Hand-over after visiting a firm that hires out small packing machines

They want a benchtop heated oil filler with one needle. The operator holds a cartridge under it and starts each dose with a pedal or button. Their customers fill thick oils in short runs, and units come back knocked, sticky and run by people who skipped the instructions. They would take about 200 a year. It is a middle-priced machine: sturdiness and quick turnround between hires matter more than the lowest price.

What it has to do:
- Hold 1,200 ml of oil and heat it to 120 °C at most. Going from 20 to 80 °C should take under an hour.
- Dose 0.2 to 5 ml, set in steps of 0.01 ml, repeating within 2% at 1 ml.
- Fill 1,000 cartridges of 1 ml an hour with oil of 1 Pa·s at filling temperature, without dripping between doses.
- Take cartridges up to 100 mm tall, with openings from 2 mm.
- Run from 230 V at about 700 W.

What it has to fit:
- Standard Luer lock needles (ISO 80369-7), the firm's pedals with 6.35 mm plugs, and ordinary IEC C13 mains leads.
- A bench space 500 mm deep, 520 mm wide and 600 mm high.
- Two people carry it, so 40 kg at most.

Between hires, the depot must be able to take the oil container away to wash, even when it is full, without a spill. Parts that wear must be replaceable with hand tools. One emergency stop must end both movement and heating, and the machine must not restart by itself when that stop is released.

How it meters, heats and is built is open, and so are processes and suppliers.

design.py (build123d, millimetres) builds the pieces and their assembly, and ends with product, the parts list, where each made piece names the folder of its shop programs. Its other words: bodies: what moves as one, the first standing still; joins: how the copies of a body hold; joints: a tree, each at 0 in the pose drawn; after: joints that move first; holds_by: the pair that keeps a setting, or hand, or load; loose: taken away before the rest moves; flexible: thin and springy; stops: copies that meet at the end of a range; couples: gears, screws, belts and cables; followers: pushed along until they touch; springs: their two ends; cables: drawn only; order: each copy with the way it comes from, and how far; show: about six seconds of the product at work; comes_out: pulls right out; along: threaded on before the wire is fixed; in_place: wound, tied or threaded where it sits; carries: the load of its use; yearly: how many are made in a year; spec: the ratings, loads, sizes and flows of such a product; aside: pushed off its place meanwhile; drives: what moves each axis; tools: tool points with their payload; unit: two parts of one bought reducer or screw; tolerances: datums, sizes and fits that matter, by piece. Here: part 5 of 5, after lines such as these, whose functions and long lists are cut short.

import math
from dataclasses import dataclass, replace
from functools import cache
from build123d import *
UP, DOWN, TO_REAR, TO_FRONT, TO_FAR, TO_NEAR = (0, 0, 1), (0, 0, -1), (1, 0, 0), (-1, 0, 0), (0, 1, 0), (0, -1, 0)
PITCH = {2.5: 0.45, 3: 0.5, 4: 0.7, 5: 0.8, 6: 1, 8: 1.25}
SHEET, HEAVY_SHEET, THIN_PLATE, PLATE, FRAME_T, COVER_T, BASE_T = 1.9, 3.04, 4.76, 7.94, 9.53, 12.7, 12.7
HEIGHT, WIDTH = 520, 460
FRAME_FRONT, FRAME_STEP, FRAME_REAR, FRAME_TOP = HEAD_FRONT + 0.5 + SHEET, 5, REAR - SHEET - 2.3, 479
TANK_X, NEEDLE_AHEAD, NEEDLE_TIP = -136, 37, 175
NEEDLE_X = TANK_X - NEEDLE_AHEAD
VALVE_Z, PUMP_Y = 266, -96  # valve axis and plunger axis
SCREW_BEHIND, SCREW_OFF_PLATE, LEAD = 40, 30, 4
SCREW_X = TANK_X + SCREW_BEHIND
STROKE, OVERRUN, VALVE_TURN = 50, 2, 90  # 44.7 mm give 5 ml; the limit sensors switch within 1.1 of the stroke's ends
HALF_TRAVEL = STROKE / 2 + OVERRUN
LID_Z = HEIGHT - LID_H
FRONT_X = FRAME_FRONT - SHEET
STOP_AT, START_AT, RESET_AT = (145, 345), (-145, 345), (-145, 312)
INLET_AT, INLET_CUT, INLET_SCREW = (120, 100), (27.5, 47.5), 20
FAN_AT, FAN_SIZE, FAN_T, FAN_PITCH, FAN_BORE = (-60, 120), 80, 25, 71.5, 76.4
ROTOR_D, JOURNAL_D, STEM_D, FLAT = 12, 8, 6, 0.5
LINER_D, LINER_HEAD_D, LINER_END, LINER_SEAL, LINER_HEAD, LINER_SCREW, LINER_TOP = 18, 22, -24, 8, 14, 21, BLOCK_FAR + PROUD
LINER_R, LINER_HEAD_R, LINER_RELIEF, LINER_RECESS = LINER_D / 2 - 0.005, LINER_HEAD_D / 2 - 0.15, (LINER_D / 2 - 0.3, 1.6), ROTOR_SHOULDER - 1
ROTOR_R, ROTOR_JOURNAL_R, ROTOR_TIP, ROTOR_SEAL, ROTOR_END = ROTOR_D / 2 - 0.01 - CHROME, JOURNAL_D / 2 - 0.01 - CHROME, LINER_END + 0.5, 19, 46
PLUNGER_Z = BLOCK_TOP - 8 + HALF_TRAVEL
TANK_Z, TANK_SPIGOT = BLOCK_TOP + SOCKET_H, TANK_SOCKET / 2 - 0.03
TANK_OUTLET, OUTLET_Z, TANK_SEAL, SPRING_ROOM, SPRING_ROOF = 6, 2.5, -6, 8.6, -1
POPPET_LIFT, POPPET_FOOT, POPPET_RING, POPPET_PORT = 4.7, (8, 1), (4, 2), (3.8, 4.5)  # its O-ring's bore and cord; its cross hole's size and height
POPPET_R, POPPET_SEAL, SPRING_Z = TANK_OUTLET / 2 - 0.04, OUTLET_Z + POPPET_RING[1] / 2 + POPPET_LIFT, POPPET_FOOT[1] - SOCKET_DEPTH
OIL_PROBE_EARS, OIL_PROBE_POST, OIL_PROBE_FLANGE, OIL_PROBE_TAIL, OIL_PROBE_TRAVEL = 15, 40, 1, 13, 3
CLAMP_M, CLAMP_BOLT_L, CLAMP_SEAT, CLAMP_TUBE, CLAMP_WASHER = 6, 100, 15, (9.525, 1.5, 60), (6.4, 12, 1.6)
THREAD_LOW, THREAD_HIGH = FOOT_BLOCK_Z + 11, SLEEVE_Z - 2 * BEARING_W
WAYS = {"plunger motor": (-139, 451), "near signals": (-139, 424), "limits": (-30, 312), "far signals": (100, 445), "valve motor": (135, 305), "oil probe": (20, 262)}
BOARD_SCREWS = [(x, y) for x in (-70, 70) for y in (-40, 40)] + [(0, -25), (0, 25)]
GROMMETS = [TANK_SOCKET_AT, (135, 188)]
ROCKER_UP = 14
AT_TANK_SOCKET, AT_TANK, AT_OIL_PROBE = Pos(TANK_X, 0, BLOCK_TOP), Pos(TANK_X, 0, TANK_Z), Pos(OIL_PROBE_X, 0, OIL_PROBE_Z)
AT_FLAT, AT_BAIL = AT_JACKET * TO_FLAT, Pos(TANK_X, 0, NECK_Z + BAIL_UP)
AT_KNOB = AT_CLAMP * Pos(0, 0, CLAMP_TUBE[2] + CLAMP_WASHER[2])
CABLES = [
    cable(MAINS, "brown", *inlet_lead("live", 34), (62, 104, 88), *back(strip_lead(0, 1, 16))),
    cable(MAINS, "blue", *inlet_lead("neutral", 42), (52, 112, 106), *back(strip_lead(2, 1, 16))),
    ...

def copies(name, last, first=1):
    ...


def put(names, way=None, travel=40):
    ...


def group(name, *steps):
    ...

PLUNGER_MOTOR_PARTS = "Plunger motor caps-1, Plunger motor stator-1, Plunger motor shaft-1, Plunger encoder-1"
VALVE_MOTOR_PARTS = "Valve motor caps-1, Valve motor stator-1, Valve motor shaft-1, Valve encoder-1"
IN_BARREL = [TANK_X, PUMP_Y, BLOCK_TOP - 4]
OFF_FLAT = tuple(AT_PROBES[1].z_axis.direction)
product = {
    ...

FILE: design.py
    "bodies": {
        "frame": ["Base-1"],
        "carriage": ["Carriage-1", "Ball nut-1", "Rail slider-1", "Plunger arm-1", "Plunger-1", "Plunger cap-1", "Flag-1",
                     *copies("Ball nut screw", 4), *copies("Carriage screw", 4), *copies("Arm screw", 4), *copies("Plunger cap screw", 2), *copies("Flag screw", 2)],
        "screw": ["Ball screw-1", *copies("Thrust bearing inner ring", 2), "Foot bearing inner ring-1", "Bearing sleeve-1", "Lock nut-1", "Screw coupling-1", *copies("Coupling screw", 2), "Plunger motor shaft-1"],
        "rotor": ["Valve rotor-1", "Rotor O-ring-1", "Valve bearing shaft washer-1", "Valve coupling-1", *copies("Coupling screw", 4, 3), "Valve motor shaft-1"],
        "fan": ["Fan rotor-1"],
        "tank": ["Tank bottom-1", "Tank foot-1", "Tank tube-1", "Tank rim-1", "Neck-1", "Tank O-ring-1"],
        "bail": ["Bail-1", "Bail grip-1"],
        "knob": ["Clamp knob-1", "Clamp knob bush-1"],
        "probe button": ["Oil probe button-1"],
        "poppet": ["Poppet-1", "Poppet O-ring-1"],
        "lid": ["Lid-1"],
        "start button": ["Push button-1"], "reset button": ["Push button-2"], "stop button": ["Stop button head-1"], "rocker": ["Mains switch rocker-1"],
    },
    "joins": [
        ["Tank tube-1", "Tank bottom-1", "weld"], ["Tank foot-1", "Tank bottom-1", "weld"], ["Tank rim-1", "Tank tube-1", "weld"],  # orbital TIG without filler, polished flush
        ["Near cheek-1", "Hood-1", "weld"], ["Far cheek-1", "Hood-1", "weld"],  # TIG, ground flush
        ["Tray-1", "Base-1", "rests"], ["Mat-1", "Tray-1", "rests"],
        ["Tank heater-1", "Jacket-1", "glue"], ["Tank lagging-1", "Tank heater-1", "glue"],  # the mats are bedded in high-temperature silicone; the lagging is self-adhesive
        ["Lower tank heater-1", "Jacket-1", "glue"], ["Lower tank lagging-1", "Lower tank heater-1", "glue"],
        *[[strap, "Tank heater-1", "clamp"] for strap in copies("Heater strap", 2)], ["Heater strap-3", "Lower tank heater-1", "clamp"],
        *[[boot, f"Thermal cut-out-{k // 2 + 1}", "press"] for k, boot in enumerate(copies("Tab boot", 4))], ["Bail grip-1", "Bail-1", "press"],
        ["Lug pin-1", "Tray lug-1", "press"], ["Needle-1", "Luer adapter-1", "press"],  # the Luer cone wedges as the lock's thread draws it in
        ["Cannula sleeve-1", "Needle-1", "press"], ["Hot sign-1", "Pump window-1", "glue"],
        ["Foot bearing inner ring-1", "Ball screw-1", "press"],
        ["Base dowel-1", "Near frame-1", "press"], ["Base dowel-2", "Far frame-1", "press"],
        *[[pin, "Cross plate-1", "press"] for pin in copies("Frame dowel", 2) + copies("Block dowel", 2) + copies("Plate dowel", 2)],
        *[[grommet, "Cross plate-1", "snap"] for grommet in copies("Way grommet", len(WAYS))],
        *[[grommet, "Chassis-1", "snap"] for grommet in copies("Chassis grommet", len(GROMMETS))],
        *[[nut, "Front panel-1", "press"] for nut in copies("Clinch nut", 4)],  # these and the next are clinched into the sheet
        *[[nut, "Rear panel-1", "press"] for nut in copies("Clinch nut", 6, 5)],
        *[[nut, "Chassis-1", "press"] for nut in copies("Chassis nut", 16)],
    ],
    "joints": [
        {"name": "plunger", "type": "slide", "on": "frame", "moves": "carriage", "at": [TANK_X, PUMP_Y, PLUNGER_Z], "axis": UP, "range": [-HALF_TRAVEL, HALF_TRAVEL]},
        {"name": "ball screw", "type": "hinge", "on": "frame", "moves": "screw", "at": [SCREW_X, PUMP_Y, THREAD_HIGH], "axis": UP},
        {"name": "valve", "type": "hinge", "on": "frame", "moves": "rotor", "at": [TANK_X, 0, VALVE_Z], "axis": TO_FAR, "range": [0, VALVE_TURN]},  # 0 to the needle, 90 to the tank
        {"name": "fan", "type": "hinge", "on": "frame", "moves": "fan", "at": [FRAME_REAR - FAN_T / 2, *FAN_AT], "axis": TO_REAR},
        {"name": "clamp", "type": "screw", "on": "frame", "moves": "knob", "at": list(AT_KNOB.position), "axis": TO_FRONT, "pitch": PITCH[CLAMP_M], "range": [0, 9 * 360], "comes_out": True},
        {"name": "tank", "type": "slide", "on": "frame", "moves": "tank", "at": [TANK_X, 0, TANK_Z], "axis": UP, "range": [0, 240], "comes_out": True, "after": {"clamp": 720}, "holds_by": "hand"},
        {"name": "poppet", "type": "slide", "on": "tank", "moves": "poppet", "at": [TANK_X, 0, TANK_Z], "axis": UP, "range": [-POPPET_LIFT, 0]},
        {"name": "oil probe", "type": "slide", "on": "frame", "moves": "probe button", "at": list(AT_OIL_PROBE.position), "axis": UP, "range": [0, OIL_PROBE_TRAVEL]},
        {"name": "bail", "type": "hinge", "on": "tank", "moves": "bail", "at": list(AT_BAIL.position), "axis": TO_REAR, "range": [0, 180], "holds_by": "hand"},
        {"name": "lid", "type": "slide", "on": "tank", "moves": "lid", "at": [TANK_X, 0, LID_Z], "axis": UP, "range": [0, 40], "loose": True},
        *[{"name": name, "type": "slide", "on": "frame", "moves": f"{name} button", "at": [FRONT_X, *spot], "axis": TO_REAR, "range": [0, travel]}
          for name, spot, travel in (("start", START_AT, 2.5), ("reset", RESET_AT, 2.5), ("stop", STOP_AT, 5))],
        {"name": "mains switch", "type": "hinge", "on": "frame", "moves": "rocker", "at": [FRAME_REAR + SHEET + 2, INLET_AT[0], INLET_AT[1] + ROCKER_UP], "axis": UP, "range": [0, 18]},
    ],
    "stops": [{"joint": "plunger", "at": -HALF_TRAVEL, "between": ["Ball nut-1", "Foot block-1"]}, {"joint": "plunger", "at": HALF_TRAVEL, "between": ["Carriage-1", "Thrust block-1"]},
              {"joint": "tank", "at": 0, "between": ["Tank bottom-1", "Tank socket-1"]}, {"joint": "poppet", "at": -POPPET_LIFT, "between": ["Poppet O-ring-1", "Tank bottom-1"]},
              *[{"joint": "bail", "at": end, "between": ["Bail grip-1", "Neck-1"]} for end in (0, 180)]],
    "followers": [{"joint": "poppet", "between": ["Poppet-1", "Tank socket-1"], "toward": -1}, {"joint": "oil probe", "between": ["Oil probe button-1", "Tank bottom-1"], "toward": 1}],
    "springs": [{"copy": "Poppet spring-1", "from": ["poppet", [TANK_X, 0, TANK_Z + SPRING_Z]], "to": ["tank", [TANK_X, 0, TANK_Z + SPRING_ROOF]]}],
    "couples": [{"follows": "ball screw", "drive": "plunger", "ratio": -360 / LEAD, "between": ["Ball screw-1", "Ball nut-1"], "unit": True}],
    # Rated at half the holding torque; the screw passes 90%. These are the motors' own figures: in use the plunger's driver is set to 1.1 A,
    # about 650 N, so that a blocked needle stalls it at 58 bar
    "drives": [
        {"joint": "plunger", "by": ["Plunger motor stator-1", "Plunger motor shaft-1"], "rated": 840, "peak": 1600, "speed": 40, "brake": False},
        {"joint": "valve", "by": ["Valve motor stator-1", "Valve motor shaft-1"], "rated": 0.32, "peak": 0.65, "speed": 450, "brake": False},
        {"joint": "fan", "by": ["Fan frame-1", "Fan rotor-1"], "rated": 0.003, "peak": 0.005, "speed": 18000, "brake": False},
    ],
    "tools": [{"on": "Needle-1", "at": [NEEDLE_X, 0, NEEDLE_TIP], "payload_kg": 0.005}, {"on": "Tank bottom-1", "at": [TANK_X, 0, TANK_Z + 85], "payload_kg": 1.2}],
    "cables": CABLES,
    "tolerances": {  # the valve's two sealing fits
        "Valve block": {"features": [{"at": [0, LINER_END / 2, 0], "d": LINER_D, "size": "H6"}]},
        "Valve liner": {"features": [{"at": [LINER_R, 0, LINER_END / 2], "size": "js5"}, {"at": [ROTOR_D / 2, 0, LINER_END / 2], "size": "H5"}]},
        "Valve rotor": {"features": [{"at": [ROTOR_R, 0, LINER_END / 2], "size": "h5"}]},
    },
    "order": [  # the valve motor is set true to the stem, and the ball nut to its screw once the carriage is on the rail, each in its screws' clearance
        group("stand", put("Base-1"), put(copies("Foot", 4), DOWN), put(copies("Foot screw", 4), DOWN)),
        group("spindle",
              put("Ball screw-1, Ball nut-1"), put("Carriage-1", UP, 110), put(copies("Ball nut screw", 4), DOWN),
              put("Foot bearing inner ring-1, Foot bearing outer ring-1", DOWN), put("Foot block-1", DOWN), put("Thrust block-1", UP, 60),
              put("Thrust bearing inner ring-1, Thrust bearing outer ring-1", UP, 50), put("Thrust bearing inner ring-2, Thrust bearing outer ring-2", UP, 50),
              put("Bearing cap-1", UP), put(copies("Cap screw", 4), UP), put("Bearing sleeve-1", UP), put("Lock nut-1", UP), put("Screw coupling-1", UP), put("Coupling screw-1", TO_FRONT),
              put(copies("Motor spacer", 4), UP), put(PLUNGER_MOTOR_PARTS, UP), put(copies("Plunger motor screw", 4), UP, 130), put("Coupling screw-2", TO_FRONT),
              put("Plunger arm-1", TO_FRONT), put(copies("Arm screw", 4), TO_FRONT), put("Flag-1", TO_FAR), put(copies("Flag screw", 2), TO_FAR)),
        group("valve stem", put("Valve rotor-1"), put("Rotor O-ring-1", TO_FAR, 50), put("Valve bearing shaft washer-1, Valve bearing housing washer-1", TO_FAR)),
        group("liner", put("Valve liner-1"), put("Liner O-ring-1", TO_NEAR)),

        group("pump barrel", put("Barrel-1"), put("Barrel O-ring-1", DOWN), put("Port plug-1", TO_FAR)),
        group("riser", put("Riser-1"), put("Riser O-ring-1", DOWN), put("Riser O-ring-2", UP)),
        group("socket", put("Tank socket-1"), put("Socket O-ring-1", DOWN)),
        group("pump",
              put("Valve block-1"), put("Screw plug-1", TO_NEAR), put("Screw plug-2", TO_FRONT), put("@liner", TO_FAR, 70), put("Liner screw-1", UP), put("@valve stem", TO_FAR, 70),
              put("Valve cap-1", TO_FAR), put(copies("Cap screw", 8, 5), TO_FAR), put("Stem washer-1", TO_FAR), put("Valve coupling-1", TO_FAR), put("Coupling screw-3", TO_FRONT),
              put("@socket", UP), put(copies("Socket screw", 2), UP),
              put("Heating block-1", TO_FRONT, 60), put("@riser", UP, 60), put("@pump barrel", UP, 60), put(copies("Heating block screw", 3), TO_FRONT), put(copies("Tie screw", 4), UP, 80),
              put("Plunger O-ring-1", UP), put("Back-up ring-1", UP), put("Guide bush-1", UP), put("Gland nut-1", UP), put("Heat shoe-1", DOWN), put(copies("Shoe screw", 3), DOWN),
              put(copies("Cartridge heater", 2), TO_NEAR, 50), put(copies("Heater set screw", 2), TO_FRONT), put("Thermal cut-out-1", TO_FRONT), put(copies("Cut-out screw", 2), TO_FRONT),
              put(copies("Tab boot", 2), TO_FRONT), put("Temperature probe-1", TO_NEAR), put("Earth terminal-1", TO_NEAR), put("Toothed lock washer-1", TO_NEAR), put("Earth screw-1", TO_NEAR),
              put("Cable clip-5", TO_NEAR), put("Clip screw-5", TO_NEAR)),
        group("valve drive", put("Motor bracket-1"), put(VALVE_MOTOR_PARTS, TO_FAR), put(copies("Valve motor screw", 4), TO_NEAR)),
        group("tank heating",
              put("Jacket-1"), {"put": ["Tank heater-1", "Lower tank heater-1"], "in_place": "wound"}, {"put": copies("Heater strap", 3), "in_place": "opened"},
              {"put": ["Tank lagging-1", "Lower tank lagging-1"], "in_place": "wound"},
              put("Thermal cut-out-2", OFF_FLAT), put(copies("Cut-out screw", 4, 3), OFF_FLAT), put(copies("Tab boot", 4, 3), OFF_FLAT),
              *[put(name, OFF_FLAT) for name in ("Temperature probe-2", "Earth terminal-2", "Toothed lock washer-2", "Earth screw-2")], put("Clamp bolt-1", TO_REAR, 110),
              put(copies("Insulating spacer", 8, 5), UP), put("Deck-1", UP), put("Neck seat-1", UP), put(copies("Hanger screw", 4), UP), put("Neck gasket-1", UP)),
        group("head",
              put("Cross plate-1"), put("Frame dowel-1", TO_NEAR), put("Frame dowel-2", TO_FAR), put(copies("Block dowel", 2), TO_FRONT), put(copies("Way grommet", len(WAYS)), TO_REAR),
              put("Plate dowel-1", DOWN), put("Plate dowel-2", UP), put(copies("Heater socket", 2), TO_FRONT), put(copies("Cable clip", 4), TO_REAR), put(copies("Clip screw", 4), TO_REAR),
              *[put(name, TO_FRONT) for name in ("Toothed lock washer-9", "Earth terminal-8", "Earth terminal-9", "Toothed lock washer-10", "Bond screw-3")],
              put("Rail-1, Rail slider-1", TO_FRONT), put("Rail screw-1, Rail screw-3", TO_FRONT), put("Rail screw-2", TO_FRONT) | {"aside": {"Rail slider-1": [0, 0, 35]}},
              put(copies("Limit sensor", 2), TO_FRONT), put(copies("Sensor screw", 4), TO_FRONT),
              put("@spindle", TO_FRONT, 60), put(copies("Block screw", 4), TO_REAR), put(copies("Carriage screw", 4), TO_FRONT, 70),
              put("Floor-1", DOWN), put(copies("Floor screw", 3), DOWN), put(copies("Insulating spacer", 4), UP, 20), {"put": ["@pump"], "path": [[0, 0, 2], [-100, 0, 0]]}, put(copies("Pump screw", 4), DOWN),
              put(copies("Probe post", 2), UP), put("Oil probe-1, Oil probe button-1", UP), put(copies("Probe screw", 2), UP),
              put("Plunger-1", UP, 130), put("Plunger cap-1", UP), put(copies("Plunger cap screw", 2), UP),
              put("@valve drive", TO_FAR, 130), put(copies("Bracket screw", 2), DOWN), put("Coupling screw-4", TO_FRONT, 70),
              put("Nozzle O-ring-1", DOWN), put("Nozzle-1", DOWN), put("Luer adapter-1", DOWN), put("Nozzle sleeve-1", DOWN), put("Needle guard-1", DOWN),
              put("@tank heating", UP, 200), put(copies("Deck screw", 3), UP), put(copies("Heater plug", 2), TO_FRONT, 20),
              put("Near frame-1", TO_NEAR), put("Far frame-1", TO_FAR), put(copies("Base dowel", 2), DOWN),
              put(copies("Cross plate screw", 3) + copies("Frame screw", 5), TO_NEAR), put(copies("Cross plate screw", 6, 4) + copies("Frame screw", 10, 6), TO_FAR)),
        group("electrics",
              put("Chassis-1"), put(copies("Chassis nut", 10), TO_FRONT), put(copies("Chassis nut", 13, 11), TO_FAR), put(copies("Chassis nut", 16, 14), TO_NEAR),
              put("Earth stud-1", TO_FRONT), put([*copies("Chassis grommet", 2), "Slot edging-1"], TO_REAR), put("Toothed lock washer-3", TO_REAR), put("Earth nut-1", TO_REAR),
              *[put(terminal, TO_REAR) for terminal in copies("Earth terminal", 7, 3)], put("Toothed lock washer-4", TO_REAR), put("Earth nut-2", TO_REAR),
              put(copies("Standoff", len(BOARD_SCREWS)), TO_REAR),
              put(["Power supply-1", "Stop relay-1", "Heater contactor-1", "Terminal strip-1", "Controller board-1", *copies("Stepper driver", 2), *copies("Heater relay", 2)], TO_REAR, 60),
              put(copies("Supply screw", 4), TO_FRONT), put(copies("Unit screw", 10) + copies("Relay screw", 2) + copies("Strip screw", 2) + copies("Board screw", len(BOARD_SCREWS)), TO_REAR, 60)),
        group("front",
              put("Front panel-1"), put(copies("Clinch nut", 4), TO_REAR), put("Pump window-1", TO_FRONT), put(copies("Window screw", 4), TO_FRONT), put("Hot sign-1", TO_FRONT),
              put("Stop button body-1, Stop button head-1", TO_FRONT), put("Stop button nut-1", TO_REAR), put("Stop button contacts-1", TO_REAR),
              put("Push button body-1, Push button-1", TO_FRONT, 50), put("Push button body-2, Push button-2", TO_FRONT, 50), put(copies("Push button nut", 2), TO_REAR, 50),
              put("Bond screw-2", TO_FRONT), *[put(name, TO_REAR) for name in ("Toothed lock washer-7", "Earth nut-5", "Earth terminal-11", "Toothed lock washer-8", "Earth nut-6")]),
        group("rear",
              put("Rear panel-1"), put(copies("Clinch nut", 6, 5), TO_FRONT), put("Mains inlet-1, Mains switch rocker-1", TO_REAR, 50), put(copies("Inlet screw", 2), TO_REAR),
              put("Fan frame-1, Fan rotor-1", TO_FRONT), put("Fan nut-1, Fan nut-2", DOWN), put("Fan nut-3, Fan nut-4", UP), put(copies("Fan screw", 4), TO_REAR),
              put("Pedal socket-1", TO_FRONT), put("Pedal socket nut-1", TO_REAR),
              put("Bond screw-1", TO_REAR), *[put(name, TO_FRONT) for name in ("Toothed lock washer-5", "Earth nut-3", "Earth terminal-10", "Toothed lock washer-6", "Earth nut-4")]),
        group("top cover", put("Hood-1"), put("Near cheek-1", TO_NEAR), put("Far cheek-1", TO_FAR), put("Touch screen-1", TO_REAR), put(copies("Screen screw", 4), TO_FRONT)),
        group("handle", put("Bail-1"), {"put": ["Bail grip-1"], "along": "Bail-1"}),
        group("tank", put("Tank bottom-1"), put("Tank foot-1", DOWN), put("Tank tube-1", UP), put("Tank rim-1", UP),
              put("Poppet spring-1", DOWN), put("Poppet-1", DOWN), put("Poppet O-ring-1", UP, 240), put("Tank O-ring-1", DOWN), put("Neck-1", UP), put("@handle", UP)),
        group("drip tray", put("Tray-1"), put("Tray lug-1", TO_NEAR), put("Lug pin-1", TO_NEAR), put(copies("Lug screw", 2), TO_NEAR), put("Mat-1", UP)),
        put("@stand"), put("@head", UP), put(copies("Base screw", 8), DOWN),
        put("@electrics", TO_REAR, 140), put(copies("Chassis screw", 3), TO_NEAR), put(copies("Chassis screw", 6, 4), TO_FAR),
        put("Column front-1", TO_NEAR, 360), put("@front", TO_FRONT, 80), put(copies("Panel screw", 12), TO_FRONT), put("@rear", TO_REAR, 50), put(copies("Panel screw", 20, 13), TO_REAR),
        put("Near head side-1, Near column side-1", TO_NEAR), put("Far head side-1, Far column side-1", TO_FAR), put("@top cover", UP, 140),
        put([*copies("Cover screw", 8), "Column bolt-1"], TO_NEAR), put([*copies("Cover screw", 16, 9), "Column bolt-2"], TO_FAR),
        put("Tray stop-1", UP), put("Tray stop screw-1", DOWN), put("@tank", UP, 240), put("Lid-1", UP), put("Needle-1", DOWN, 20), put("Cannula sleeve-1", DOWN),
        put("Clamp tube-1", TO_FRONT, 80), put("Clamp washer-1", TO_FRONT), put("Clamp knob-1, Clamp knob bush-1", TO_FRONT),
        {"put": ["@drip tray"], "path": [[0, 0, 30], [-280, 0, 0]]},
    ],
    "show": [
        {"move": {"lid": 40}, "seconds": 0.6}, {"move": {"lid": 0, "plunger": -STROKE / 2}, "seconds": 0.8},
        {"move": {"valve": VALVE_TURN}, "seconds": 0.3}, {"move": {"plunger": STROKE / 2, "fan": 1800}, "seconds": 1.4}, {"move": {"valve": 0, "start": 2.5}, "seconds": 0.3},
        {"move": {"plunger": -STROKE / 2, "fan": 3600, "start": 0}, "seconds": 1.6}, {"move": {"plunger": 1 - STROKE / 2}, "seconds": 0.2},
        {"move": {"valve": VALVE_TURN}, "seconds": 0.3}, {"move": {"plunger": 0}, "seconds": 0.7}, {"move": {"valve": 0}, "seconds": 0.3},
    ],
    "carries": [{"on": ["Tank bottom-1"], "newtons": 12}],
    "spec": {
        "size": [400, WIDTH, HEIGHT], "grams": 33000, "volts": 230, "watts": 700,
        "hot": {"Tank heater-1": 130, "Lower tank heater-1": 130, "Cartridge heater-1": 130, "Cartridge heater-2": 130},  # with the oil at its hottest, 120 C
        "loads": [{"on": "Plunger-1", "newtons": 230, "way": UP}, {"in": "Barrel-1", "bar": 20}],
        "work": [{"drive": "plunger", "by": "motor", "out": "plunger", "travel": STROKE, "newtons": 230, "rated": 840}],
        "flows": [{"of": "oil", "bar": 20, "in": IN_BARREL, "out": [NEEDLE_X, 0, NEEDLE_TIP + 1], "open": {"valve": 0}, "shut": {"valve": VALVE_TURN}, "bore": 1.1},
                  {"of": "oil", "bar": 1, "in": [TANK_X, 0, TANK_Z + 20], "out": IN_BARREL, "open": {"valve": VALVE_TURN}, "shut": {"valve": 0}, "bore": 3.5}],
    },
}
